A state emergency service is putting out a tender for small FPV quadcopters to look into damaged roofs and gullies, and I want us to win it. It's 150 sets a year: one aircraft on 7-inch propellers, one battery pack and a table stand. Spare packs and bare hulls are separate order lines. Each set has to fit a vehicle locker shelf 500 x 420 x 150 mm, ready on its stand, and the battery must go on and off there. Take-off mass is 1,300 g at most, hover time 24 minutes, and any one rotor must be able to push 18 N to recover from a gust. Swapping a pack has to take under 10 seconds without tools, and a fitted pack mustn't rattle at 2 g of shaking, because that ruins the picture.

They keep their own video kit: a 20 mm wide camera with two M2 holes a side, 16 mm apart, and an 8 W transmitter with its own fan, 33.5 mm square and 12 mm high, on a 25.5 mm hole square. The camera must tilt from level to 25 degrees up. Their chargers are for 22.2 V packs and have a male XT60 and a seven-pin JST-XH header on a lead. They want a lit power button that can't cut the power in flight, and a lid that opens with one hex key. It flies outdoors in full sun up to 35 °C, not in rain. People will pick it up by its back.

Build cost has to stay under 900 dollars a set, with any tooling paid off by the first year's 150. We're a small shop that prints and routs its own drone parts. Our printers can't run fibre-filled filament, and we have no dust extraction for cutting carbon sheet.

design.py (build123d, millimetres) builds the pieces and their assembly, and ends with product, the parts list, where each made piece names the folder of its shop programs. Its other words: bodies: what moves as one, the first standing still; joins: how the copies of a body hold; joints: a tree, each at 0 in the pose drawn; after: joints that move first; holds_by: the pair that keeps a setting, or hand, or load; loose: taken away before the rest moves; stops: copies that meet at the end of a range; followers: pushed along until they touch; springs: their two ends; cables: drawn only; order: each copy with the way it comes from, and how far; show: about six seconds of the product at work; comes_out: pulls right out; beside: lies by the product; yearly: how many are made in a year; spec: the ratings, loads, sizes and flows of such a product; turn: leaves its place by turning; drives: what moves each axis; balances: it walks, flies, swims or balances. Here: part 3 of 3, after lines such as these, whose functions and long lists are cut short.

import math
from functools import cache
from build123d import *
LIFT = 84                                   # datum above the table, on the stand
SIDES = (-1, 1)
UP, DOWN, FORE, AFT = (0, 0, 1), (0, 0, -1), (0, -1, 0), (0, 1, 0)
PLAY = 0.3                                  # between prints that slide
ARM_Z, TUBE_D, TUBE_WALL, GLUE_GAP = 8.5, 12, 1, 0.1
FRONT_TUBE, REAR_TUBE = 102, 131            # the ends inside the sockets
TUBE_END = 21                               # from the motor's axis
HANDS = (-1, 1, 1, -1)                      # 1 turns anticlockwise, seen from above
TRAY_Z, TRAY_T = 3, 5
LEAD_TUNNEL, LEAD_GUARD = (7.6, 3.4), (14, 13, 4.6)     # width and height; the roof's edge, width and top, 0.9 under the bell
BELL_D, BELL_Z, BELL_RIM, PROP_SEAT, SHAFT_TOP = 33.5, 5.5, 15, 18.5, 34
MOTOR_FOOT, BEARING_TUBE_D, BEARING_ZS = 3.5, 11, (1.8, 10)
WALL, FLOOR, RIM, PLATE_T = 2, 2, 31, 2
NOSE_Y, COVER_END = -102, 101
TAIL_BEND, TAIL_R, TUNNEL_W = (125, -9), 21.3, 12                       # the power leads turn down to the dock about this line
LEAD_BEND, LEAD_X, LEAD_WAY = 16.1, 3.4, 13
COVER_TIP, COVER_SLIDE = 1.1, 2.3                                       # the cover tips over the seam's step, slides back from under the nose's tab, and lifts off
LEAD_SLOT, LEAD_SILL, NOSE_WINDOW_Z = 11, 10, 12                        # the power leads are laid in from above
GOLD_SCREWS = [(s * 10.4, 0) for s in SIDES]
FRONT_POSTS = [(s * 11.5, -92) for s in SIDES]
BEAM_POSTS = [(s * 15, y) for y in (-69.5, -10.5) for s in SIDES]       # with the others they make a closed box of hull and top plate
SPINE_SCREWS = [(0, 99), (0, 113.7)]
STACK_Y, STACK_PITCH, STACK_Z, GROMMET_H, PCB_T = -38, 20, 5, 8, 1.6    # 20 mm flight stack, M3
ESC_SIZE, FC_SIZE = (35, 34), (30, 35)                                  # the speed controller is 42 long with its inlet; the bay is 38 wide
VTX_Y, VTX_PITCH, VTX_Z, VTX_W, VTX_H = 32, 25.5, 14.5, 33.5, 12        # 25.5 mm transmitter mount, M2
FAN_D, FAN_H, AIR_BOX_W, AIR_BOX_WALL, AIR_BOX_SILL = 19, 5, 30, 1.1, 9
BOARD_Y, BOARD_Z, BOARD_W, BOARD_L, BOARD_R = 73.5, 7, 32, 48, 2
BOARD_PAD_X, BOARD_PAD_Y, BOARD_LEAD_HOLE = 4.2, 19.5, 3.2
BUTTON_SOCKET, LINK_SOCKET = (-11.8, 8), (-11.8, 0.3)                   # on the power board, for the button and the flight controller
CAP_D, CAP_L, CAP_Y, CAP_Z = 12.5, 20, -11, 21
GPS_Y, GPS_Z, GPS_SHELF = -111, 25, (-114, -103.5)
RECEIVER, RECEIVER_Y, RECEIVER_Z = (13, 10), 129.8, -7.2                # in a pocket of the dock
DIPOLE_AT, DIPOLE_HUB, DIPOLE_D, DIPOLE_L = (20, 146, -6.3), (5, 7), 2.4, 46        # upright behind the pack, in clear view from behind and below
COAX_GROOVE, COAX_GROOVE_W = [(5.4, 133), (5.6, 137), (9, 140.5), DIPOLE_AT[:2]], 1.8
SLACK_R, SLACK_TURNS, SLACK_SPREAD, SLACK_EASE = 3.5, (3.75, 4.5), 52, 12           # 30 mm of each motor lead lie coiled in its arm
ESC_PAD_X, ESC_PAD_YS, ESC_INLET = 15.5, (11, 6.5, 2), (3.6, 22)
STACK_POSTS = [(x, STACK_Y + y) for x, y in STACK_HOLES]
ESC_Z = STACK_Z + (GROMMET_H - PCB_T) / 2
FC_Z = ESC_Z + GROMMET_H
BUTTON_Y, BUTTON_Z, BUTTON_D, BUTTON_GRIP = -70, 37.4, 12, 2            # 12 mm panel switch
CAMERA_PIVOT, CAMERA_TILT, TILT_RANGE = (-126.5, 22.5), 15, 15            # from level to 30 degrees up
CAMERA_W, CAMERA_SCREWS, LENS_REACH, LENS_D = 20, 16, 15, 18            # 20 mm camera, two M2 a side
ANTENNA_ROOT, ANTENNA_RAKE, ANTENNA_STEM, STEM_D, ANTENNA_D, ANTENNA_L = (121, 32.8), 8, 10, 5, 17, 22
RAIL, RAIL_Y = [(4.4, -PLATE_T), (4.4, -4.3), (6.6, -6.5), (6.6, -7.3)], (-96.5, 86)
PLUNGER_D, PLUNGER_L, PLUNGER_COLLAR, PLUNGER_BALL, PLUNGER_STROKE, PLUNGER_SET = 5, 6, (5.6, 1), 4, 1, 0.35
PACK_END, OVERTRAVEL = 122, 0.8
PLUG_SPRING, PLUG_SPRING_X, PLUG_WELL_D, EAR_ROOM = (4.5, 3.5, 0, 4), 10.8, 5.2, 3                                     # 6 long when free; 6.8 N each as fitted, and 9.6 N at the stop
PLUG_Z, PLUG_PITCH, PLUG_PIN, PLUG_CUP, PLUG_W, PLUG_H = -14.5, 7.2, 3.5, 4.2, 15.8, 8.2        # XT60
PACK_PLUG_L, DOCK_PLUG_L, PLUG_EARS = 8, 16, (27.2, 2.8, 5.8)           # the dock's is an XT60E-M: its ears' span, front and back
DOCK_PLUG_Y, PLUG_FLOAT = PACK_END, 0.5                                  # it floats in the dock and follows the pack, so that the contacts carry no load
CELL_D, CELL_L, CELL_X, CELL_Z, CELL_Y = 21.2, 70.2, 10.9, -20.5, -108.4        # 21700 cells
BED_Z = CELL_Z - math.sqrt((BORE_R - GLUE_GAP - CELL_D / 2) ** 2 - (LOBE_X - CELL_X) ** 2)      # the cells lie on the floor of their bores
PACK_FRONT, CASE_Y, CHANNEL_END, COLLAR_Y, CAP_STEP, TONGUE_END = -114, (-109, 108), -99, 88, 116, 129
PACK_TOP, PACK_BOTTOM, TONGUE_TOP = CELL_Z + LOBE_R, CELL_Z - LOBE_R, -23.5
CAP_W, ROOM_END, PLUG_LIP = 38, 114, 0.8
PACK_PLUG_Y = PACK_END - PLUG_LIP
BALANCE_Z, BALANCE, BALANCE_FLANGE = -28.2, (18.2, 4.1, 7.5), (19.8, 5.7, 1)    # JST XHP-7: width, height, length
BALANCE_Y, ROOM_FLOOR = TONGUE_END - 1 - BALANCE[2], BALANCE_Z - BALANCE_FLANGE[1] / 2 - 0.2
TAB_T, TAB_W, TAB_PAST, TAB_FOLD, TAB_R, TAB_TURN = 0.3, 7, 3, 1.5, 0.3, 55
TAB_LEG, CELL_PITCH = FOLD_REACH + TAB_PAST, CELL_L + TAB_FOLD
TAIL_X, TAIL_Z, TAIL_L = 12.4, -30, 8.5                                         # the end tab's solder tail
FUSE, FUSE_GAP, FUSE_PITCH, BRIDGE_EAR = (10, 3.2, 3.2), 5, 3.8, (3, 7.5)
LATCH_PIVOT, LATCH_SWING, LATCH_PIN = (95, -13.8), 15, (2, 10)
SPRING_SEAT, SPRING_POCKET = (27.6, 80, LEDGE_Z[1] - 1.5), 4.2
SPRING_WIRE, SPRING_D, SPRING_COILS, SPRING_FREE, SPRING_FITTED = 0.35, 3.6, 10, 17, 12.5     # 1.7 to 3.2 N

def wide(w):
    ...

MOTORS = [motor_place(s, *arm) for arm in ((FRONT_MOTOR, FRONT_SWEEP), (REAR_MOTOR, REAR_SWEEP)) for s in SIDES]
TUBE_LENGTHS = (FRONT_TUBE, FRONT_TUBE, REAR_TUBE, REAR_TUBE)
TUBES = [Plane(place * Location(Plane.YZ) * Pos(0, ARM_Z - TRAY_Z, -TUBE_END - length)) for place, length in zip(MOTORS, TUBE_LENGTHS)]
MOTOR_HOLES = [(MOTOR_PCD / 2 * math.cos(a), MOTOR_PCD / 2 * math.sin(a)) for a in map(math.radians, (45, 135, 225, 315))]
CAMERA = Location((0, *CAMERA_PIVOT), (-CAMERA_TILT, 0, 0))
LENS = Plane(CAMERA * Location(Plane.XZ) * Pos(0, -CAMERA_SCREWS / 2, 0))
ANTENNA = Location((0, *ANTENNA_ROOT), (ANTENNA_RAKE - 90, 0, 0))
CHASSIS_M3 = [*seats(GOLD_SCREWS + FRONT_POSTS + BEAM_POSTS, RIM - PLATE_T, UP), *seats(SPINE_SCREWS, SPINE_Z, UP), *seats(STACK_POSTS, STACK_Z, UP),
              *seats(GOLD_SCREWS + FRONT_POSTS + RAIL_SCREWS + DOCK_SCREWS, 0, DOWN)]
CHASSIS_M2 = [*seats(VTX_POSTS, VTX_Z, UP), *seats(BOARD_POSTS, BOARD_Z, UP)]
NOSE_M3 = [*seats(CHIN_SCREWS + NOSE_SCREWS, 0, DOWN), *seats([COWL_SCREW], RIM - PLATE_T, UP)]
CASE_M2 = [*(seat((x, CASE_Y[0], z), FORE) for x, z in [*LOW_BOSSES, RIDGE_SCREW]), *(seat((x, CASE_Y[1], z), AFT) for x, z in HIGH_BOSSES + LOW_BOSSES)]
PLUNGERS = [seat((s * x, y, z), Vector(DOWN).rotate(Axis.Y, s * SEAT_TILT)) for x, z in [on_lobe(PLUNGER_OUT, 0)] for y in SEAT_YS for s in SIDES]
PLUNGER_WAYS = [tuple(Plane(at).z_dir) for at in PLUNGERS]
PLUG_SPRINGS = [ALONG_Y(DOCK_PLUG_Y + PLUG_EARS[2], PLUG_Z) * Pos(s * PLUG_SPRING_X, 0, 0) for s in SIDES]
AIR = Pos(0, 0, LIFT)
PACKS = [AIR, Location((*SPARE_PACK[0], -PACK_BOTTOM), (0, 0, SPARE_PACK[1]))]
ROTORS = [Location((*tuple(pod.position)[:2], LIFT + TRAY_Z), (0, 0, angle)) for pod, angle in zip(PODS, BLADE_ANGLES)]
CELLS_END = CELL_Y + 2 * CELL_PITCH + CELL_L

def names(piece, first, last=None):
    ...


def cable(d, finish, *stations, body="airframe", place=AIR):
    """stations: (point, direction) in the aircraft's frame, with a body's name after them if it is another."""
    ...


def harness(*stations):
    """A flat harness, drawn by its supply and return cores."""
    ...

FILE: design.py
def motor_leads(k):
    """Three 18 AWG leads from the winding, through the pod's tunnel, coiled loosely through the tube, and one above another to the speed controller's pads."""
    side, end, turns, length = SIDES[k % 2], SIDES[k // 2], SLACK_TURNS[k // 2], TUBE_LENGTHS[k]
    inward, on_pad = tuple(-TUBES[k].z_dir), ESC_Z + PCB_T + 1.4
    on_arm = lambda along, aside, z: (MOTORS[k] * Pos(along, side * aside, z)).position

    def in_bore(depth, lane):
        """The coil runs out straight at both ends of the tube."""
        ease = SLACK_EASE
        wound = min(depth, ease) ** 2 / (2 * ease) + max(depth - ease, 0) - max(depth - length + ease, 0) ** 2 / (2 * ease)
        angle = math.radians(lane * SLACK_SPREAD + 360 * turns * wound / (length - ease))
        return on_arm(-TUBE_END - depth, SLACK_R * math.sin(angle), ARM_Z - TRAY_Z - SLACK_R * math.cos(angle))

    leads = []
    for lane, level in zip((-1, 0, 1), (2, 1, 0) if end < 0 else (1, 2, 0)):
        coil = [(in_bore(depth, lane), in_bore(depth, lane) - in_bore(depth - 0.1, lane)) for depth in (length * n / 20 for n in range(2, 21))]
        z = on_pad + 1.85 * level
        if end < 0:
            bay = [((side * 2.4, STACK_Y - 30, ARM_Z + 0.4 - 2.5 * lane), (0, 1, 0.2)), ((side * 8, STACK_Y - 20.5, z - 0.7), (side, 0.9, 0.25))]
        else:
            bay = [(coil[-1][0] + Vector(inward) * 2, inward), ((side * (9.8 + 2 * lane), STACK_Y + 20.5 - 2 * lane, 11.3 + 0.65 * level ** 2), (0, -1, 0.1 + 0.06 * level ** 2))]
        if level:
            bay.append(((side * 14.4, STACK_Y + end * 10.5, z), (side * 0.25, -end, -0.15)))
        leads.append(cable(2.2, "black", (on_arm(-8, 2.3 * lane, 4.3), (*inward[:2], -0.5)), (on_arm(-LEAD_GUARD[0] - 1, 2.3 * lane, 2.2), inward), (on_arm(-TUBE_END, 2.3 * lane, 2.35), inward),
                           *coil, *bay, ((side * ESC_PAD_X, STACK_Y + end * ESC_PAD_YS[level], on_pad), (side * (0.1 if level else 0.8), -end, -0.35 * level))))
    return leads


def pack_leads(body, place):
    """Two 10 AWG leads, bowed across the pack so that they give along it, from the end tabs' tails to the plug; seven balance leads from the tabs to the socket."""
    leads, cups = [], PACK_PLUG_Y - PACK_PLUG_L - 2.2
    for s, colour in zip(SIDES, ("black", "red")):
        leads.append(cable(5, colour, ((s * (TAIL_X + 2), cups, TAIL_Z + 2.6), (-s, 0, 0.3)), ((s * PLUG_PITCH / 2, cups, PLUG_Z), (-s * 0.1, 0, 1)), body=body, place=place))
    for lane in range(-3, 4):
        s, beside_stay = math.copysign(1, lane), lane + (0.5 if lane < 0 else 1.5) * math.copysign(1, lane)
        if abs(lane) == 3:
            first = [((s * (TAIL_X - TAB_W / 2 + 0.6), CELLS_END + TAIL_L - 3, TAIL_Z + 0.7), (-s * 0.3, 1, 0.2))]
        else:
            tab = CELL_Y + abs(lane) * CELL_PITCH - TAB_FOLD / 2 if lane else CELL_Y
            start = (s * 3, tab, BED_Z + 8) if lane else (BRIDGE_EAR[0], tab, BED_Z + BRIDGE_EAR[1] + 0.6)
            first = [(start, (-s * 0.3, 1, 0.3)), ((lane, tab + 12, PACK_TOP - 3.7), AFT), ((lane, CELLS_END - 2, PACK_TOP - 3.7), AFT), ((lane, CELLS_END + 1.2, PLUG_Z - 1), DOWN),
                     ((beside_stay, CELLS_END + 1.2, CELL_Z - 0.6), DOWN), ((beside_stay, CASE_Y[1] + 1, CELL_Z - 4), (0, 1, -0.5)), ((beside_stay, ROOM_END - 0.5, BALANCE_Z + 1.8), (0, 1, -0.4))]
        leads.append(cable(0.9, "red" if lane == 3 else "black", *first, ((2.5 * lane, BALANCE_Y, BALANCE_Z), AFT), body=body, place=place))
    return leads


ROTOR_NAMES = ("front right rotor", "front left rotor", "rear right rotor", "rear left rotor")
PROPELLERS = ("Propeller CW-1", "Propeller CCW-1", "Propeller CCW-2", "Propeller CW-2")
MOTOR = "brushless outrunner motor 2806, 1300 KV, 22.2 V, 40 A peak"
BUTTON, CAMERA_UNIT, ANTENNA_UNIT = "12 mm panel push button with green LED ring 5 V", "FPV camera 20 mm, 5 V 1 W", "5.8 GHz stub antenna with coax lead"
MALE_PLUG, FEMALE_PLUG = "XT60E-M panel connector, male, 60 A", "XT60 connector, female, 60 A"
PLUNGER = "smooth spring ball plunger with collar 5 x 6, stainless, stroke 1, 3 to 6.5 N"
NYLON = {"material": "ASA", "finish": "#2b2b2d plastic"}
CARBON = {"material": "phenolic laminate", "finish": "#1c1a19 plastic"}
CARBON_TUBE = {"material": "carbon fibre", "finish": "#1c1a19 plastic"}     # 100 GPa; with socket and hull, 18 N move a front motor 0.3 and a rear one 0.5
COPPER = {"material": "copper", "finish": "copper"}
BLACK_SCREW = {"finish": "blackened steel"}
PATCH = " with nylon patch"                                                 # locks the screws that shake, where a liquid would craze the prints
LEAD_Z, PLUG_TOP = BOARD_Z + PCB_T + 2.3, FC_Z + PCB_T + 1.5
FC_FRONT, FC_REAR = (STACK_Y + y for y in wide(FC_SIZE[1]))
BALL_NAMES = ("front right plunger", "front left plunger", "middle right plunger", "middle left plunger", "rear right plunger", "rear left plunger")


def thread(male, d, pitch, start, end):
    return {"male": male, "d": d, "pitch": pitch, "from": list(start), "to": list(end)}


def motor_fixed(k):
    return [f"Motor base-{k}", f"Motor stator-{k}", f"Motor winding-{k}", *names("Motor bearing outer ring", 2 * k - 1, 2 * k)]


def motor_moving(k):
    return [f"Motor bell-{k}", f"Motor magnets-{k}", f"Motor shaft-{k}", *names("Motor bearing inner ring", 2 * k - 1, 2 * k)]


def of_pack(k, piece, each=1):
    return names(piece, each * (k - 1) + 1, each * k)

def pack_inserts(k):
    return names("Insert M2", len(CHASSIS_M2) + len(CASE_M2) * (k - 1) + 1, len(CHASSIS_M2) + len(CASE_M2) * k)


def pack_copies(k):
    counts = {"Pack case": 1, "Pack front cap": 1, "Pack rear cap": 1, "Latch spring": 1, "Latch pin": 1, "Cell": 6, "Cell insulator": 6, "Cell separator": 1, "Series tab": 4, "Bridge tab": 2, "End tab": 2,
              "Fuse": 2, "Plug stay": 1, "Pack plug": 1, "Pack plug contact": 2, "Balance socket": 1, "Front cap screw": 3, "Rear cap screw": 2, "Tongue screw": 2}
    return [copy for piece, each in counts.items() for copy in of_pack(k, piece, each)] + pack_inserts(k)


def pack_joins(k):
    """The welded string of cells is bedded in silicone, so that tabs and fuses carry no load. It also seals plug, socket and stay into the rear cap, whose lips take the pull."""
    cells, tabs, ends, bridges = of_pack(k, "Cell", 6), of_pack(k, "Series tab", 4), of_pack(k, "End tab", 2), of_pack(k, "Bridge tab", 2)
    columns = [ends[0], cells[0], tabs[0], cells[1], tabs[1], cells[2], bridges[0]], [bridges[1], cells[3], tabs[2], cells[4], tabs[3], cells[5], ends[1]]
    return [*([a, b, "weld"] for column in columns for a, b in zip(column, column[1:])), *([fuse, tab, "solder"] for fuse in of_pack(k, "Fuse", 2) for tab in bridges),
            *([ring, cell, "glue"] for ring, cell in zip(of_pack(k, "Cell insulator", 6), cells)), *([cell, f"Pack case-{k}", "glue"] for cell in cells), [f"Cell separator-{k}", cells[4], "glue"],
            *([f"{piece}-{k}", f"Pack rear cap-{k}", "glue"] for piece in ("Pack plug", "Balance socket", "Plug stay")),
            [f"Latch pin-{k}", f"Pack case-{k}", "glue"], *([insert, f"Pack case-{k}", "press"] for insert in pack_inserts(k))]


def put(copies, way, travel):
    return {"put": copies if isinstance(copies, list) else [copies], "from": list(way), "travel": travel}


def pack_steps(k):
    way = lambda v: tuple((Location((0, 0, 0), PACKS[k - 1].orientation) * Pos(*v)).position)
    fore, aft = way(FORE), way(AFT)
    cells, rings, tabs, bridges, inserts = of_pack(k, "Cell", 6), of_pack(k, "Cell insulator", 6), of_pack(k, "Series tab", 4), of_pack(k, "Bridge tab", 2), pack_inserts(k)
    # A series tab is spread to weld it to two cells lying side by side, and closes as they swing into line; here they are stacked
    stack = [{"put": [bridges[0]]}, put(of_pack(k, "Fuse", 2), fore, 10), put(bridges[1], aft, 10)]
    for row in range(3):
        right, left = 2 - row, 3 + row
        stack += [put(rings[right], aft, 10), put([cells[right], cells[left]], aft, 20), put(rings[left], aft, 10),
                  put([tabs[1 - row], tabs[2 + row]] if row < 2 else of_pack(k, "End tab", 2), aft, 10)]
    # Plug and socket hang on their finished leads; the stay is slipped in behind them and the cap goes over all three. Here they come with the cap
    return [{"group": f"cells {k}", "steps": [*stack, put(f"Cell separator-{k}", UP, 20)]},
            {"group": f"rear cap {k}", "steps": [{"put": [f"Pack rear cap-{k}"]}, put([f"Pack plug-{k}", *of_pack(k, "Pack plug contact", 2)], fore, 25), put(f"Balance socket-{k}", fore, 25),
                                                 put(f"Plug stay-{k}", fore, 15)]},
            {"group": f"latch {k}", "steps": [{"put": [f"Latch-{k}"]}, put(f"Latch spring-{k}", DOWN, 15)]},
            {"group": f"pack {k}", "steps": [
                {"put": [f"Pack case-{k}"]}, put(inserts[:3], fore, 10), put(inserts[3:], aft, 10),
                # the spring rides in the latch's pocket: a blade holds its foot level with the ledge, along which it slides until it drops into its seat
                {"put": [f"@latch {k}"], "path": [list(way((0, -10.5, 0))), [0, 0, 25]]}, put(f"Latch pin-{k}", way((1, 0, 0)), 15),
                put(f"@cells {k}", aft, 230), put(f"Pack front cap-{k}", fore, 10), put(of_pack(k, "Front cap screw", 3), fore, 15), put(f"@rear cap {k}", aft, 15),
                put(of_pack(k, "Rear cap screw", 2), aft, 30), put(of_pack(k, "Tongue screw", 2), aft, 30)]}]


CHASSIS_INSERTS, NOSE_INSERTS = names("Insert M3", 1, len(CHASSIS_M3)), names("Insert M3", len(CHASSIS_M3) + 1, len(CHASSIS_M3) + len(NOSE_M3))
TOP_INSERTS = len(GOLD_SCREWS + FRONT_POSTS + BEAM_POSTS + SPINE_SCREWS + STACK_POSTS)
ARMS = [*names("Front arm", 1, 2), *names("Rear arm", 1, 2)]
SPIN = lambda turns: {name: hand * 360 * turns for name, hand in zip(ROTOR_NAMES, HANDS)}

product = {
    "name": "7-inch FPV quadcopter drone with slide-on battery pack",
    "yearly": 150,
    "pieces": {
        "Chassis": {"folder": "chassis", **NYLON},
        "Top cover": {"folder": "top_cover", "material": "ASA", "finish": "white plastic"},
        "Nose cowl": {"folder": "nose_cowl", **NYLON},
        "Motor pod": {"folder": "motor_pod", **NYLON},
        "Rail": {"folder": "rail", **NYLON},
        "Dock": {"folder": "dock", **NYLON},
        "Dock cap": {"folder": "dock_cap", **NYLON},
        "Spine": {"folder": "spine", **CARBON},
        "Top plate": {"folder": "top_plate", **CARBON},
        "Bottom plate": {"folder": "bottom_plate", **CARBON},
        "Power board": {"folder": "power_board", "material": "FR4", "finish": "green plastic"},
        "Pack case": {"folder": "pack_case", **NYLON},
        "Pack front cap": {"folder": "pack_front_cap", **NYLON},
        "Pack rear cap": {"folder": "pack_rear_cap", **NYLON},
        "Plug stay": {"folder": "plug_stay", **NYLON},
        "Latch": {"folder": "latch", **NYLON},
        "Latch spring": {"folder": "latch_spring", "material": "stainless steel 304", "finish": "stainless steel"},
        "Series tab": {"folder": "series_tab", **COPPER},
        "Bridge tab": {"folder": "bridge_tab", **COPPER},
        "End tab": {"folder": "end_tab", **COPPER},
        "Stand trestle": {"folder": "stand_trestle", "material": "PETG", "finish": "#38393b plastic"},
        "Stand leg": {"folder": "stand_leg", "material": "PETG", "finish": "#38393b plastic"},
        "Front arm": {"bought": f"roll-wrapped carbon fibre tube 12 x 10, {FRONT_TUBE} long", **CARBON_TUBE, "grams": 5.4},
        "Rear arm": {"bought": f"roll-wrapped carbon fibre tube 12 x 10, {REAR_TUBE} long", **CARBON_TUBE, "grams": 7},
        "Motor sleeve": {"bought": "round spacer 4.5 x 3.2 x 5, aluminium, as compression limiter", "material": "aluminium", "finish": "aluminium", "grams": 0.1},
        "Motor base": {"bought": MOTOR, "material": "aluminium", "finish": "black paint", "grams": 3.5, "threads": [thread(False, 3, 0.5, (x, y, 0), (x, y, MOTOR_FOOT)) for x, y in MOTOR_HOLES]},
        "Motor stator": {"bought": MOTOR, "material": "steel", "finish": "blackened steel", "grams": 12.5},
        "Motor winding": {"bought": MOTOR, "material": "copper", "finish": "copper", "grams": 12},
        "Motor bearing outer ring": {"bought": MOTOR, "material": "steel", "finish": "steel", "grams": 0.7},
        "Motor bearing inner ring": {"bought": MOTOR, "material": "steel", "finish": "steel", "grams": 0.3},
        "Motor bell": {"bought": MOTOR, "material": "aluminium", "finish": "#202124 paint", "grams": 10},
        "Motor magnets": {"bought": MOTOR, "material": "steel", "finish": "nickel", "grams": 6.5},
        "Motor shaft": {"bought": MOTOR, "material": "steel", "finish": "steel", "grams": 3.5, "threads": [thread(True, 5, 0.8, (0, 0, PROP_SEAT + 3), (0, 0, SHAFT_TOP))]},
        "Propeller CW": {"bought": "three-blade propeller 7 x 3.5, clockwise", "material": "PC", "finish": "#26282b plastic", "grams": 7.5},
        "Propeller CCW": {"bought": "three-blade propeller 7 x 3.5, anticlockwise", "material": "PC", "finish": "#26282b plastic", "grams": 7.5},
        "Propeller nut": {"bought": "DIN 6926 M5 flange lock nut with nylon insert", "material": "steel", "finish": "zinc steel", "grams": 1.8, "threads": [thread(False, 5, 0.8, (0, 0, 0), (0, 0, 7))]},
        "Speed controller": {"bought": "four-in-one ESC, 6S 25.2 V, 55 A a channel, with current sensor, 35 x 42, 20 mm pattern", "material": "FR4", "finish": "#15181a plastic", "grams": 12},
        "Flight controller": {"bought": "flight controller with gyroscope, barometer, 5 V and 9 V outputs, 20 mm pattern", "material": "FR4", "finish": "#1b2a4a plastic", "grams": 6},
        "Grommet": {"bought": "M3 stack grommet 8 mm", "material": "silicone", "finish": "red rubber", "grams": 0.15},
        "Capacitor": {"bought": "low-ESR electrolytic capacitor 1000 uF 35 V, 12.5 x 20", "material": "aluminium", "finish": "black plastic", "grams": 4},
        "Video transmitter": {"bought": "digital video transmitter 5.8 GHz, 9 V 8 W, with heat sink and built-in fan, 25.5 mm", "material": "aluminium", "finish": "aluminium", "grams": 22},
        "Receiver": {"bought": "2.4 GHz radio receiver with U.FL jack, 5 V", "material": "FR4", "finish": "black plastic", "grams": 1},
        "Link dipole": {"bought": "2.4 GHz T dipole antenna with 40 mm coax lead and U.FL plug", "material": "PVC", "finish": "black plastic", "grams": 0.8},
        "Satellite module": {"bought": "GNSS receiver module, 5 V", "material": "FR4", "finish": "#b9a58a plastic", "grams": 5},
        "Camera": {"bought": CAMERA_UNIT, "material": "aluminium", "finish": "#303134 paint", "grams": 13,
                   "threads": [thread(False, 2, 0.4, (s * CAMERA_W / 2, 0, z), (s * (CAMERA_W / 2 - 4), 0, z)) for s in SIDES for z in (0, -CAMERA_SCREWS)]},
        "Camera lens": {"bought": CAMERA_UNIT, "material": "glass", "finish": "#050608 plastic", "grams": 0.5},
        "Antenna stem": {"bought": ANTENNA_UNIT, "material": "brass", "finish": "black plastic", "grams": 1.5},
        "Antenna cap": {"bought": ANTENNA_UNIT, "material": "PC", "finish": "#e01b12 plastic", "grams": 3},
        "Power button": {"bought": BUTTON, "material": "aluminium", "finish": "black paint", "grams": 4.5, "threads": [thread(True, BUTTON_D, 0.75, (0, 0, -1), (0, 0, -10))]},
        "Button light ring": {"bought": BUTTON, "material": "PC", "finish": "#9cf5b4 plastic", "grams": 0.1},
        "Button nut": {"bought": "panel nut M12x0.75", "material": "brass", "finish": "nickel", "grams": 1, "threads": [thread(False, BUTTON_D, 0.75, (0, 0, 0), (0, 0, 2))]},
        "Dock plug": {"bought": MALE_PLUG, "material": "PA6", "finish": "black plastic", "grams": 1.5},
        "Dock plug contact": {"bought": MALE_PLUG, "material": "brass", "finish": "gold", "grams": 1.4},
        "Plug spring": {"bought": "compression spring 4.5 x 6, wire 0.5, stainless, 3.4 N/mm", "material": "stainless steel 304", "finish": "stainless steel", "grams": 0.09},
        "Pack plug": {"bought": FEMALE_PLUG, "material": "PA6", "finish": "black plastic", "grams": 1.2},
        "Pack plug contact": {"bought": FEMALE_PLUG, "material": "brass", "finish": "gold", "grams": 1.3},
        "Balance socket": {"bought": "JST XHP-7 connector housing with seven crimped female contacts", "material": "PA6", "finish": "black plastic", "grams": 0.8},
        "Cell": {"bought": "lithium-ion cell 21700, 3.7 V 5 Ah, 60 A", "material": "steel", "finish": "#7d8790 plastic", "grams": 70},
        "Fuse": {"bought": "ceramic-cased SMD fuse 50 A 60 V, breaks 600 A, 10 x 3.2 x 3.2", "material": "ceramic", "finish": "white plastic", "grams": 0.3},
        "Cell insulator": {"bought": "self-adhesive fibre insulating ring for 21700", "material": "card", "finish": "#3f6b4f paint", "grams": 0.05},
        "Cell separator": {"bought": "self-adhesive fibre insulating tape 12 x 0.25", "material": "card", "finish": "#3f6b4f paint", "grams": 0.7},
        "Latch pin": {"bought": "ISO2338 2x10", "finish": "stainless steel"},
        "Plunger": {"bought": PLUNGER, "material": "stainless steel 304", "finish": "stainless steel", "grams": 0.35},
        "Plunger ball": {"bought": PLUNGER, "material": "stainless steel 420", "finish": "stainless steel", "grams": 0.25},
        "Insert M3": {"bought": "INSERT M3x4"},
        "Insert M2": {"bought": "INSERT M2x4"},
        "Motor screw": {"bought": "flanged button head screw M3x8" + PATCH, "material": "steel", **BLACK_SCREW, "grams": 0.7, "threads": [thread(True, 3, 0.5, (0, 0, 0), (0, 0, -8))]},
        "Cover screw": {"bought": "ISO7380 M3x14" + PATCH, "finish": "gold"},
        "Chin screw": {"bought": "ISO7380 M3x6" + PATCH, "finish": "gold"},
        "Plate screw": {"bought": "ISO7380 M3x6" + PATCH, **BLACK_SCREW},
        "Rail screw": {"bought": "ISO10642 M3x12" + PATCH, **BLACK_SCREW},
        "Dock screw": {"bought": "ISO7380 M3x25" + PATCH, **BLACK_SCREW},
        "Stack screw": {"bought": "ISO4762 M3x20" + PATCH, **BLACK_SCREW},
        "Transmitter screw": {"bought": "ISO4762 M2x16" + PATCH, **BLACK_SCREW},
        "Board screw": {"bought": "ISO4762 M2x5" + PATCH, **BLACK_SCREW},
        "Camera screw": {"bought": "ISO4762 M2x5" + PATCH, **BLACK_SCREW},
        "Camera washer": {"bought": "ISO7089 M2", **BLACK_SCREW},
        "Front cap screw": {"bought": "ISO4762 M2x10", **BLACK_SCREW},
        "Rear cap screw": {"bought": "ISO4762 M2x10", **BLACK_SCREW},
        "Tongue screw": {"bought": "ISO4762 M2x25", **BLACK_SCREW},
    },
    "bodies": {
        "stand": ["Stand trestle-1", *names("Stand leg", 1, 2)],
        "airframe": [*(f"{piece}-1" for piece in ("Chassis", "Top cover", "Nose cowl", "Spine", "Top plate", "Bottom plate", "Rail", "Dock", "Dock cap", "Link dipole", "Power board", "Speed controller",
                                                  "Flight controller", "Capacitor", "Video transmitter", "Receiver", "Satellite module", "Antenna stem", "Antenna cap", "Power button",
                                                  "Button light ring", "Button nut")),
                     *ARMS, *CHASSIS_INSERTS, *NOSE_INSERTS, *(copy for k in range(1, 5) for copy in motor_fixed(k)),
                     *(copy for piece, count in {"Motor pod": 4, "Motor sleeve": 16, "Motor screw": 16, "Grommet": 8, "Insert M2": len(CHASSIS_M2), "Cover screw": 2, "Chin screw": 2, "Plate screw": 15, "Rail screw": 4,
                                                 "Dock screw": 2, "Stack screw": 4, "Transmitter screw": 4, "Board screw": 4, "Plug spring": 2, "Plunger": 6}.items() for copy in names(piece, 1, count))],
        **{name: [*motor_moving(k), PROPELLERS[k - 1], f"Propeller nut-{k}"] for k, name in enumerate(ROTOR_NAMES, 1)},
        "camera": ["Camera-1", "Camera lens-1", *names("Camera screw", 1, 4), *names("Camera washer", 1, 2)],
        "pack": pack_copies(1),
        "latch": ["Latch-1"],
        "dock plug": ["Dock plug-1", *names("Dock plug contact", 1, 2)],
        **{name: [f"Plunger ball-{k}"] for k, name in enumerate(BALL_NAMES, 1)},
    },
    "joins": [
        *([leg, "Stand trestle-1", "glue"] for leg in names("Stand leg", 1, 2)),
        ["Button light ring-1", "Power button-1", "press"],       # it is part of the switch as sold
        *([insert, "Chassis-1", "press"] for insert in CHASSIS_INSERTS + names("Insert M2", 1, len(CHASSIS_M2))),
        *([insert, "Nose cowl-1", "press"] for insert in NOSE_INSERTS),
        *([arm, node, "glue"] for k, arm in enumerate(ARMS, 1) for node in ("Chassis-1", f"Motor pod-{k}")),
        ["Capacitor-1", "Chassis-1", "glue"], ["Antenna stem-1", "Chassis-1", "glue"], *([plunger, "Rail-1", "glue"] for plunger in names("Plunger", 1, 6)),
        *([sleeve, f"Motor pod-{k}", "glue"] for k in range(1, 5) for sleeve in names("Motor sleeve", 4 * k - 3, 4 * k)),
        ["Link dipole-1", "Dock-1", "glue"], *([spring, "Dock-1", "glue"] for spring in names("Plug spring", 1, 2)),
        ["Receiver-1", "Dock-1", "glue"], ["Satellite module-1", "Nose cowl-1", "glue"],       # double-sided tape, which peels off
        *pack_joins(1), *pack_joins(2),
        ["Latch spring-2", "Pack case-2", "rests"], ["Latch-2", "Latch spring-2", "rests"],       # the spare's latch is sprung and captive on its pin like the other
    ],
    "joints": [
        {"name": "take-off", "type": "slide", "on": "stand", "moves": "airframe", "at": [0, 0, LIFT], "axis": [0, 0, 1], "range": [0, 120], "loose": True},
        *({"name": name, "type": "hinge", "on": "airframe", "moves": name, "at": list(place.position), "axis": [0, 0, 1]} for name, place in zip(ROTOR_NAMES, ROTORS)),
        {"name": "camera tilt", "type": "hinge", "on": "airframe", "moves": "camera", "at": list((AIR * CAMERA).position), "axis": [-1, 0, 0], "range": [-TILT_RANGE, TILT_RANGE],
         "holds_by": ["Camera washer-1", "Nose cowl-1"]},
        {"name": "pack slide", "type": "slide", "on": "airframe", "moves": "pack", "at": [0, 0, LIFT + RAIL[2][1]], "axis": [0, -1, 0], "range": [-OVERTRAVEL, 235], "comes_out": True,
         "after": {"latch": LATCH_SWING}, "holds_by": ["Latch-1", "Rail-1"]},
        {"name": "latch", "type": "hinge", "on": "pack", "moves": "latch", "at": [SPRING_SEAT[0], LATCH_PIVOT[0], LIFT + LATCH_PIVOT[1]], "axis": [1, 0, 0], "range": [0, LATCH_SWING]},
        *({"name": name, "type": "slide", "on": "airframe", "moves": name, "at": list((AIR * at).position), "axis": list(way), "range": [PLUNGER_SET - PLUNGER_STROKE, PLUNGER_SET]}
          for name, at, way in zip(BALL_NAMES, PLUNGERS, PLUNGER_WAYS)),
        {"name": "plug float", "type": "slide", "on": "airframe", "moves": "dock plug", "at": [0, DOCK_PLUG_Y, LIFT + PLUG_Z], "axis": [0, -1, 0], "range": [-OVERTRAVEL, PLAY]},
    ],
    "stops": [
        {"joint": "pack slide", "at": -OVERTRAVEL, "between": ["Pack rear cap-1", "Dock-1"]},
        *({"joint": "plug float", "at": at, "between": ["Dock plug-1", "Dock-1"]} for at in (-OVERTRAVEL, PLAY)),
        *({"joint": "latch", "at": at, "between": ["Latch-1", "Pack case-1"]} for at in (0, LATCH_SWING)),
        *({"joint": "camera tilt", "at": s * TILT_RANGE, "between": ["Camera screw-3", "Nose cowl-1"]} for s in SIDES),
    ],
    "followers": [*({"joint": name, "between": [f"Plunger ball-{k}", "Pack case-1", "Pack rear cap-1"], "toward": 1} for k, name in enumerate(BALL_NAMES, 1)),
                  {"joint": "plug float", "between": ["Dock plug-1", "Pack rear cap-1"], "toward": 1}],
    "springs": [{"copy": "Latch spring-1", "from": ["pack", [*SPRING_SEAT[:2], LIFT + SPRING_SEAT[2]]], "to": ["latch", [*SPRING_SEAT[:2], LIFT + SPRING_SEAT[2] + SPRING_FITTED]]},
                *({"copy": f"Plug spring-{k}", "from": ["airframe", list((AIR * at * Pos(0, 0, PLUG_SPRING[3])).position)], "to": ["dock plug", list((AIR * at).position)]} for k, at in enumerate(PLUG_SPRINGS, 1))],
    # 1300 rpm/V gives 7.35 mN m an ampere: 0.29 N m at 40 A, and 28,900 rpm at 22.2 V
    "drives": [{"joint": name, "by": [f"Motor stator-{k}", f"Motor magnets-{k}"], "rated": 0.16, "peak": 0.29, "speed": 173000, "brake": False} for k, name in enumerate(ROTOR_NAMES, 1)],
    "balances": True,
    "beside": [*pack_copies(2), "Latch-2", "Chassis-2"],
    # Rails
    #   22.2 V (25.2 full), 60 A: six cells in series, with two 50 A fuses side by side in their middle > 10 AWG > XT60 > 10 AWG > power board's MOSFET switch > 10 AWG > speed controller and capacitor.
    #     A hover takes about 10 A; one motor may take 40 A. The speed controller's shunt gives the current to the flight controller, which holds the sum of the four to the pack's 60 A.
    #     The power board has no trip, and can't open while the flight controller is armed. The fuses clear a short (about 540 A).
    #     The pack has no protection board, as is usual for such packs: a balancing charger watches each cell through the seven-way socket.
    #   5 V, always on: the power board's regulator, of which its controller and the button's ring take under 10 mA.
    #   9 V, 2 A: flight controller, for the video transmitter, which feeds the camera.  5 V, 2 A: flight controller, for receiver and satellite module.
    # Each motor: one 55 A channel of the speed controller, by three 18 AWG leads inside its arm; its position is read from back-EMF, and it brakes electrically.
    # Speed controller: eight-wire flat harness to the flight controller (supply, four throttle signals, current, telemetry).
    # Power board: three wires to the flight controller. "Armed" holds the switch shut; "hot" warns the pilot at 80 C, and the flight controller throttles back.
    # Receiver, satellite module and transmitter: a serial port each. The receiver's dipole and the transmitter's stub: a coax each.
    # The pilot stops the drives by disarming. Button: four wires to the power board, whose switch then cuts all supplies.
    # The heading comes from the gyroscope and the satellite course. There is no compass: the pack's current makes over 1 uT an ampere all along the hull.
    # Every signal lead ends in a keyed plug, and is plugged in while the bay is open. The button's lies above the top plate and has a loop of 60 mm, so that the cover can be laid aside.
    # Power board, speed controller and capacitor are soldered together on the bench, and their leads drop into slots that are open from above.
    # The two tail leads go down through the floor and hang 30 mm below it, where the dock's plug is soldered on; they are then laid up into the tunnel, which is open below.
    # The motors' leads are drawn 30 mm out of the arms and soldered with the speed controller held above the rim; they slide back as it is lowered.
    # The cores of camera, button and power board run in one sleeve each.
    "cables": [
        *(lead for k in range(4) for lead in motor_leads(k)),
        *(cable(5, colour, ((s * LEAD_X, TAIL_BEND[0] + LEAD_BEND, PLUG_Z), UP, "dock plug"),
                *(((s * LEAD_X, TAIL_BEND[0] + LEAD_BEND * math.cos(a), TAIL_BEND[1] + LEAD_BEND * math.sin(a)), (0, -math.sin(a), math.cos(a))) for a in map(math.radians, (0, 45, 90))),
                ((s * LEAD_X, COVER_END, LEAD_Z), (0, -1, 0.08)), ((s * BOARD_PAD_X, BOARD_Y + BOARD_PAD_Y, LEAD_Z), (s * 0.2, -1, 0))) for s, colour in zip(SIDES, ("black", "red"))),
        *(cable(5, colour, ((s * BOARD_PAD_X, BOARD_Y - BOARD_PAD_Y, LEAD_Z), (-s * 0.2, -1, 0.1)), *(((s * 2.7, VTX_Y + y, (AIR_BOX_SILL + VTX_Z) / 2), FORE) for y in (12, -14)),
                *(((s * 2.7, y, LEAD_SILL + 2.55), FORE) for y in (8, -7)), ((s * ESC_INLET[0], STACK_Y + ESC_INLET[1], ESC_Z + 4.2), (s * 0.1, -1, 0))) for s, colour in zip(SIDES, ("black", "red"))),
        *(cable(0.8, colour, ((s * 2.5, CAP_Y, CAP_Z), FORE), ((s * 6.3, CAP_Y - 3.5, CAP_Z - 5), DOWN), ((s * 6.3, CAP_Y - 3.5, ESC_Z + 2), DOWN)) for s, colour in zip(SIDES, ("black", "red"))),
        *harness(((0, STACK_Y - ESC_SIZE[1] / 2, PLUG_TOP - GROMMET_H), FORE), ((0, FC_FRONT - 4, PLUG_TOP - GROMMET_H / 2), UP), ((0, FC_FRONT, PLUG_TOP), AFT)),
        *harness(((-8.7, FC_FRONT, PLUG_TOP), FORE), ((-8.7, BUTTON_Y, PLUG_TOP + 2), FORE), ((-5.75, -84, GPS_Z + 1), FORE), ((-5.6, -95, GPS_Z + 2), FORE), ((0, GPS_Y + 7.5, GPS_Z + 3), (0.5, -1, 0))),
        *harness(((-8, FC_REAR, PLUG_TOP), AFT), ((-7.3, -14, 23), (0.1, 1, 1)), ((-5, -5, 26.8), AFT), ((-5, 7, 26.8), AFT), ((-5, VTX_Y - VTX_W / 2, 24), AFT)),
        cable(1.6, "black", ((0, -123.9, 13.6), (0, 1, -0.27), "camera"), ((0, -110, 14), (0, 1, 0.2)), ((5.5, -94, 18.5), (0.1, 1, 0.3)), ((8, BUTTON_Y, 23), AFT), ((5.3, -48, 25), (0, 1, 0.1)), ((5.3, -22, 26.3), AFT),
              ((5.3, 6, 26.5), AFT), ((5, VTX_Y - VTX_W / 2, 24), AFT)),
        cable(1.6, "green", ((2.5, BUTTON_Y + 2.3, 20.7), AFT), ((0, BUTTON_Y + 10, 26.5), (0, 0.3, 1)), ((0, BUTTON_Y + 17, RIM + 1.5), AFT), ((0, 8, RIM + 1.3), AFT), ((3, 48, 30), AFT),
              ((9, 80, 18), AFT), ((3.5, 86, 17), (-1, 0, 0)), ((-3, 80, 17), FORE), ((-3, 63, 17), FORE), ((-8.5, 57.5, 18), (-1, 0, 0)), ((-14, 63, 19), AFT), ((-13.5, 75, 20), AFT),
              ((BUTTON_SOCKET[0], BOARD_Y + BUTTON_SOCKET[1], BOARD_Z + PCB_T + 4), DOWN)),
        cable(1.6, "black", ((0, FC_REAR, PLUG_TOP), AFT), ((-1, -15, 24), (0, 0.2, 1)), ((-2.4, -9, 28.05), AFT), ((-2.4, 20, 28.05), AFT), ((-4, 50, 27.6), (-0.1, 1, -0.1)),
              ((-9.5, 67, 21), (-0.3, 1, -0.5)), ((LINK_SOCKET[0], BOARD_Y + LINK_SOCKET[1], BOARD_Z + PCB_T + 4), DOWN)),
        *harness(((8, FC_REAR, PLUG_TOP), AFT), ((5.5, -15.5, 23), (-0.6, 0.5, 1)), ((2.4, -9, 28.05), AFT), ((2.4, 20, 28.05), AFT), ((2.4, 50, 27.6), (0, 1, -0.1)),
                 ((2, 86, 20.5), (-0.1, 1, -0.3)), ((0, 98, 12), (0, 0.7, -1)), ((0, 108, 5), AFT), ((0, 120, 3), (0, 1, -0.4)), ((0, RECEIVER_Y - 3.5, RECEIVER_Z + 4.5), DOWN)),
        cable(1.1, "black", ((RECEIVER[0] / 2 - 1.5, RECEIVER_Y, RECEIVER_Z + 2.5), (0.2, 1, 0)), ((*COAX_GROOVE[0], DIPOLE_AT[2] + 1), (0.1, 1, 0)), ((*COAX_GROOVE[1], DIPOLE_AT[2]), (0.4, 1, 0)),
              ((*COAX_GROOVE[2], DIPOLE_AT[2]), (1, 0.6, 0)), ((DIPOLE_AT[0] - 2, DIPOLE_AT[1] - 1, DIPOLE_AT[2]), (1, 0.5, 0))),
        cable(1.2, "black", ((0, VTX_Y + VTX_W / 2, 22), AFT), ((0, 100, 24), AFT), ((0, 113, 26), (0, 1, 0.5)), ((0, *ANTENNA_ROOT), (0, 1, 0.7))),
        *pack_leads("pack", PACKS[0]), *pack_leads("stand", PACKS[1]),
    ],
    "order": [
        *pack_steps(1), *pack_steps(2),
        {"group": "chassis", "steps": [{"put": ["Chassis-1"]}, put(CHASSIS_INSERTS[:TOP_INSERTS] + names("Insert M2", 1, len(CHASSIS_M2)), UP, 40), put(CHASSIS_INSERTS[TOP_INSERTS:], DOWN, 10)]},
        {"group": "rail", "steps": [{"put": ["Rail-1"]}, *(put([f"Plunger-{k}", f"Plunger ball-{k}"], way, 10) for k, way in enumerate(PLUNGER_WAYS, 1))]},
        *({"group": f"pod {k}", "steps": [{"put": [f"Motor pod-{k}"]}, put(names("Motor sleeve", 4 * k - 3, 4 * k), UP, 25)]} for k in range(1, 5)),
        {"group": "dock", "steps": [{"put": ["Dock-1"]}, put(names("Plug spring", 1, 2), DOWN, 10), put("Receiver-1", UP, 10), put("Link dipole-1", UP, 35)]},
        {"group": "speed controller", "steps": [{"put": ["Speed controller-1"]}, put(names("Grommet", 1, 4), UP, 10)]},
        {"group": "flight controller", "steps": [{"put": ["Flight controller-1"]}, put(names("Grommet", 5, 8), UP, 10)]},
        {"group": "cover", "steps": [{"put": ["Top cover-1"]}, put(["Power button-1", "Button light ring-1"], UP, 25), put("Button nut-1", DOWN, 20)]},
        {"group": "nose", "steps": [{"put": ["Nose cowl-1"]}, put(NOSE_INSERTS[:-1], DOWN, 10), put(NOSE_INSERTS[-1], UP, 15), {"put": ["Satellite module-1"], "path": [[0, -11, 0], [0, 0, -35]]},
                                    {"put": ["Camera-1", "Camera lens-1"], "path": [list(LENS.z_dir * -10.3), [0, 0, -35]]},
                                    put("Camera washer-1", (-1, 0, 0), 8), put("Camera washer-2", (1, 0, 0), 8),
                                    put(["Camera screw-1", "Camera screw-3"], (-1, 0, 0), 12), put(["Camera screw-2", "Camera screw-4"], (1, 0, 0), 12)]},
        {"group": "aircraft", "steps": [
            # on the surface plate: the bottom plate, the chassis on it, and each pod on its sole until the epoxy has cured
            {"put": ["Bottom plate-1"]}, put("@chassis", UP, 10),
            *(step for k, (arm, tube) in enumerate(zip(ARMS, TUBES), 1) for step in (put(arm, tube.z_dir, 45), put(f"@pod {k}", tube.z_dir, 25))),
            put(names("Plate screw", 1, 4), DOWN, 12), put("@rail", DOWN, 10), put(names("Rail screw", 1, 4), DOWN, 15),
            *(put(motor_fixed(k) + motor_moving(k), UP, 25) for k in range(1, 5)), put(names("Motor screw", 1, 16), DOWN, 12),
            # these three hang together by their leads; the board slides in tail down, pushing its tail leads through the floor, and is then laid flat
            {"put": ["Power board-1"], "turn": {"at": [0, BOARD_Y + BOARD_L / 2, LIFT + BOARD_Z], "axis": [-1, 0, 0], "angle": 20}, "path": [[0, -18, 10], [0, 0, 25]]},
            put("@speed controller", UP, 35), put("Capacitor-1", UP, 25), put(names("Board screw", 1, 4), UP, 35),
            # the plug hangs below on its leads while the dock slides on round them
            {"put": ["@dock"], "path": [[0, -20, 0], [0, 0, -30]]}, put(["Dock plug-1", *names("Dock plug contact", 1, 2)], DOWN, 10), put("Dock cap-1", DOWN, 20), put(names("Dock screw", 1, 2), DOWN, 30),
            put("@flight controller", UP, 30), put(names("Stack screw", 1, 4), UP, 35), put("Video transmitter-1", UP, 25), put(names("Transmitter screw", 1, 4), UP, 25),
            put(["Antenna stem-1", "Antenna cap-1"], Plane(ANTENNA).z_dir, 15),
            # the nose goes on while the bay is open for its leads; top plate and cover then slip in under its tab
            put("@nose", FORE, 50), put(names("Chin screw", 1, 2) + names("Plate screw", 5, 6), DOWN, 12),
            {"put": ["Top plate-1"], "path": [[0, 0, 2.5], [0, 5.5, 0], [0, 0, 10]]}, put(names("Plate screw", 7, 13), UP, 12),
            {"put": ["@cover"], "turn": {"at": [0, NOSE_Y, LIFT + RIM], "axis": [1, 0, 0], "angle": COVER_TIP}, "path": [[0, COVER_SLIDE, 0], [0, 0, 25]]},
            put("Spine-1", UP, 10), put(names("Cover screw", 1, 2) + names("Plate screw", 14, 15), UP, 20),
            put(list(PROPELLERS), UP, 20), put(names("Propeller nut", 1, 4), UP, 15)]},
        # as the pack goes home, the keeper's ramp swings the latch down against its spring
        {"group": "flying aircraft", "steps": [{"put": ["@aircraft"]}, put("@pack 1", FORE, 280)]},
        {"put": ["Stand trestle-1"]}, put(names("Stand leg", 1, 2), AFT, 15), put("@flying aircraft", UP, 60), put("@pack 2", UP, 40), put("Chassis-2", UP, 40),
    ],
    "show": [
        {"move": {"latch": LATCH_SWING}, "seconds": 0.3}, {"move": {"pack slide": 130}, "seconds": 0.7}, {"move": {"pack slide": -OVERTRAVEL}, "seconds": 0.6}, {"move": {"latch": 0}, "seconds": 0.2},
        {"move": {"pack slide": 0}, "seconds": 0.1},
        {"move": {"camera tilt": TILT_RANGE}, "seconds": 0.4}, {"light": True, "seconds": 0.2}, {"move": SPIN(2), "seconds": 0.8},
        {"move": {**SPIN(7), "take-off": 120}, "seconds": 1.5, "steady": True}, {"move": {**SPIN(12), "take-off": 0}, "seconds": 1.5, "steady": True},
    ],
    "spec": {"grams": 1200, "volts": 22.2, "watts": 230, "run_hours": 0.4, "use": "outdoor",
             "loads": [{"on": f"Motor base-{k}", "newtons": 18, "way": [0, 0, 1]} for k in range(1, 5)]},
}
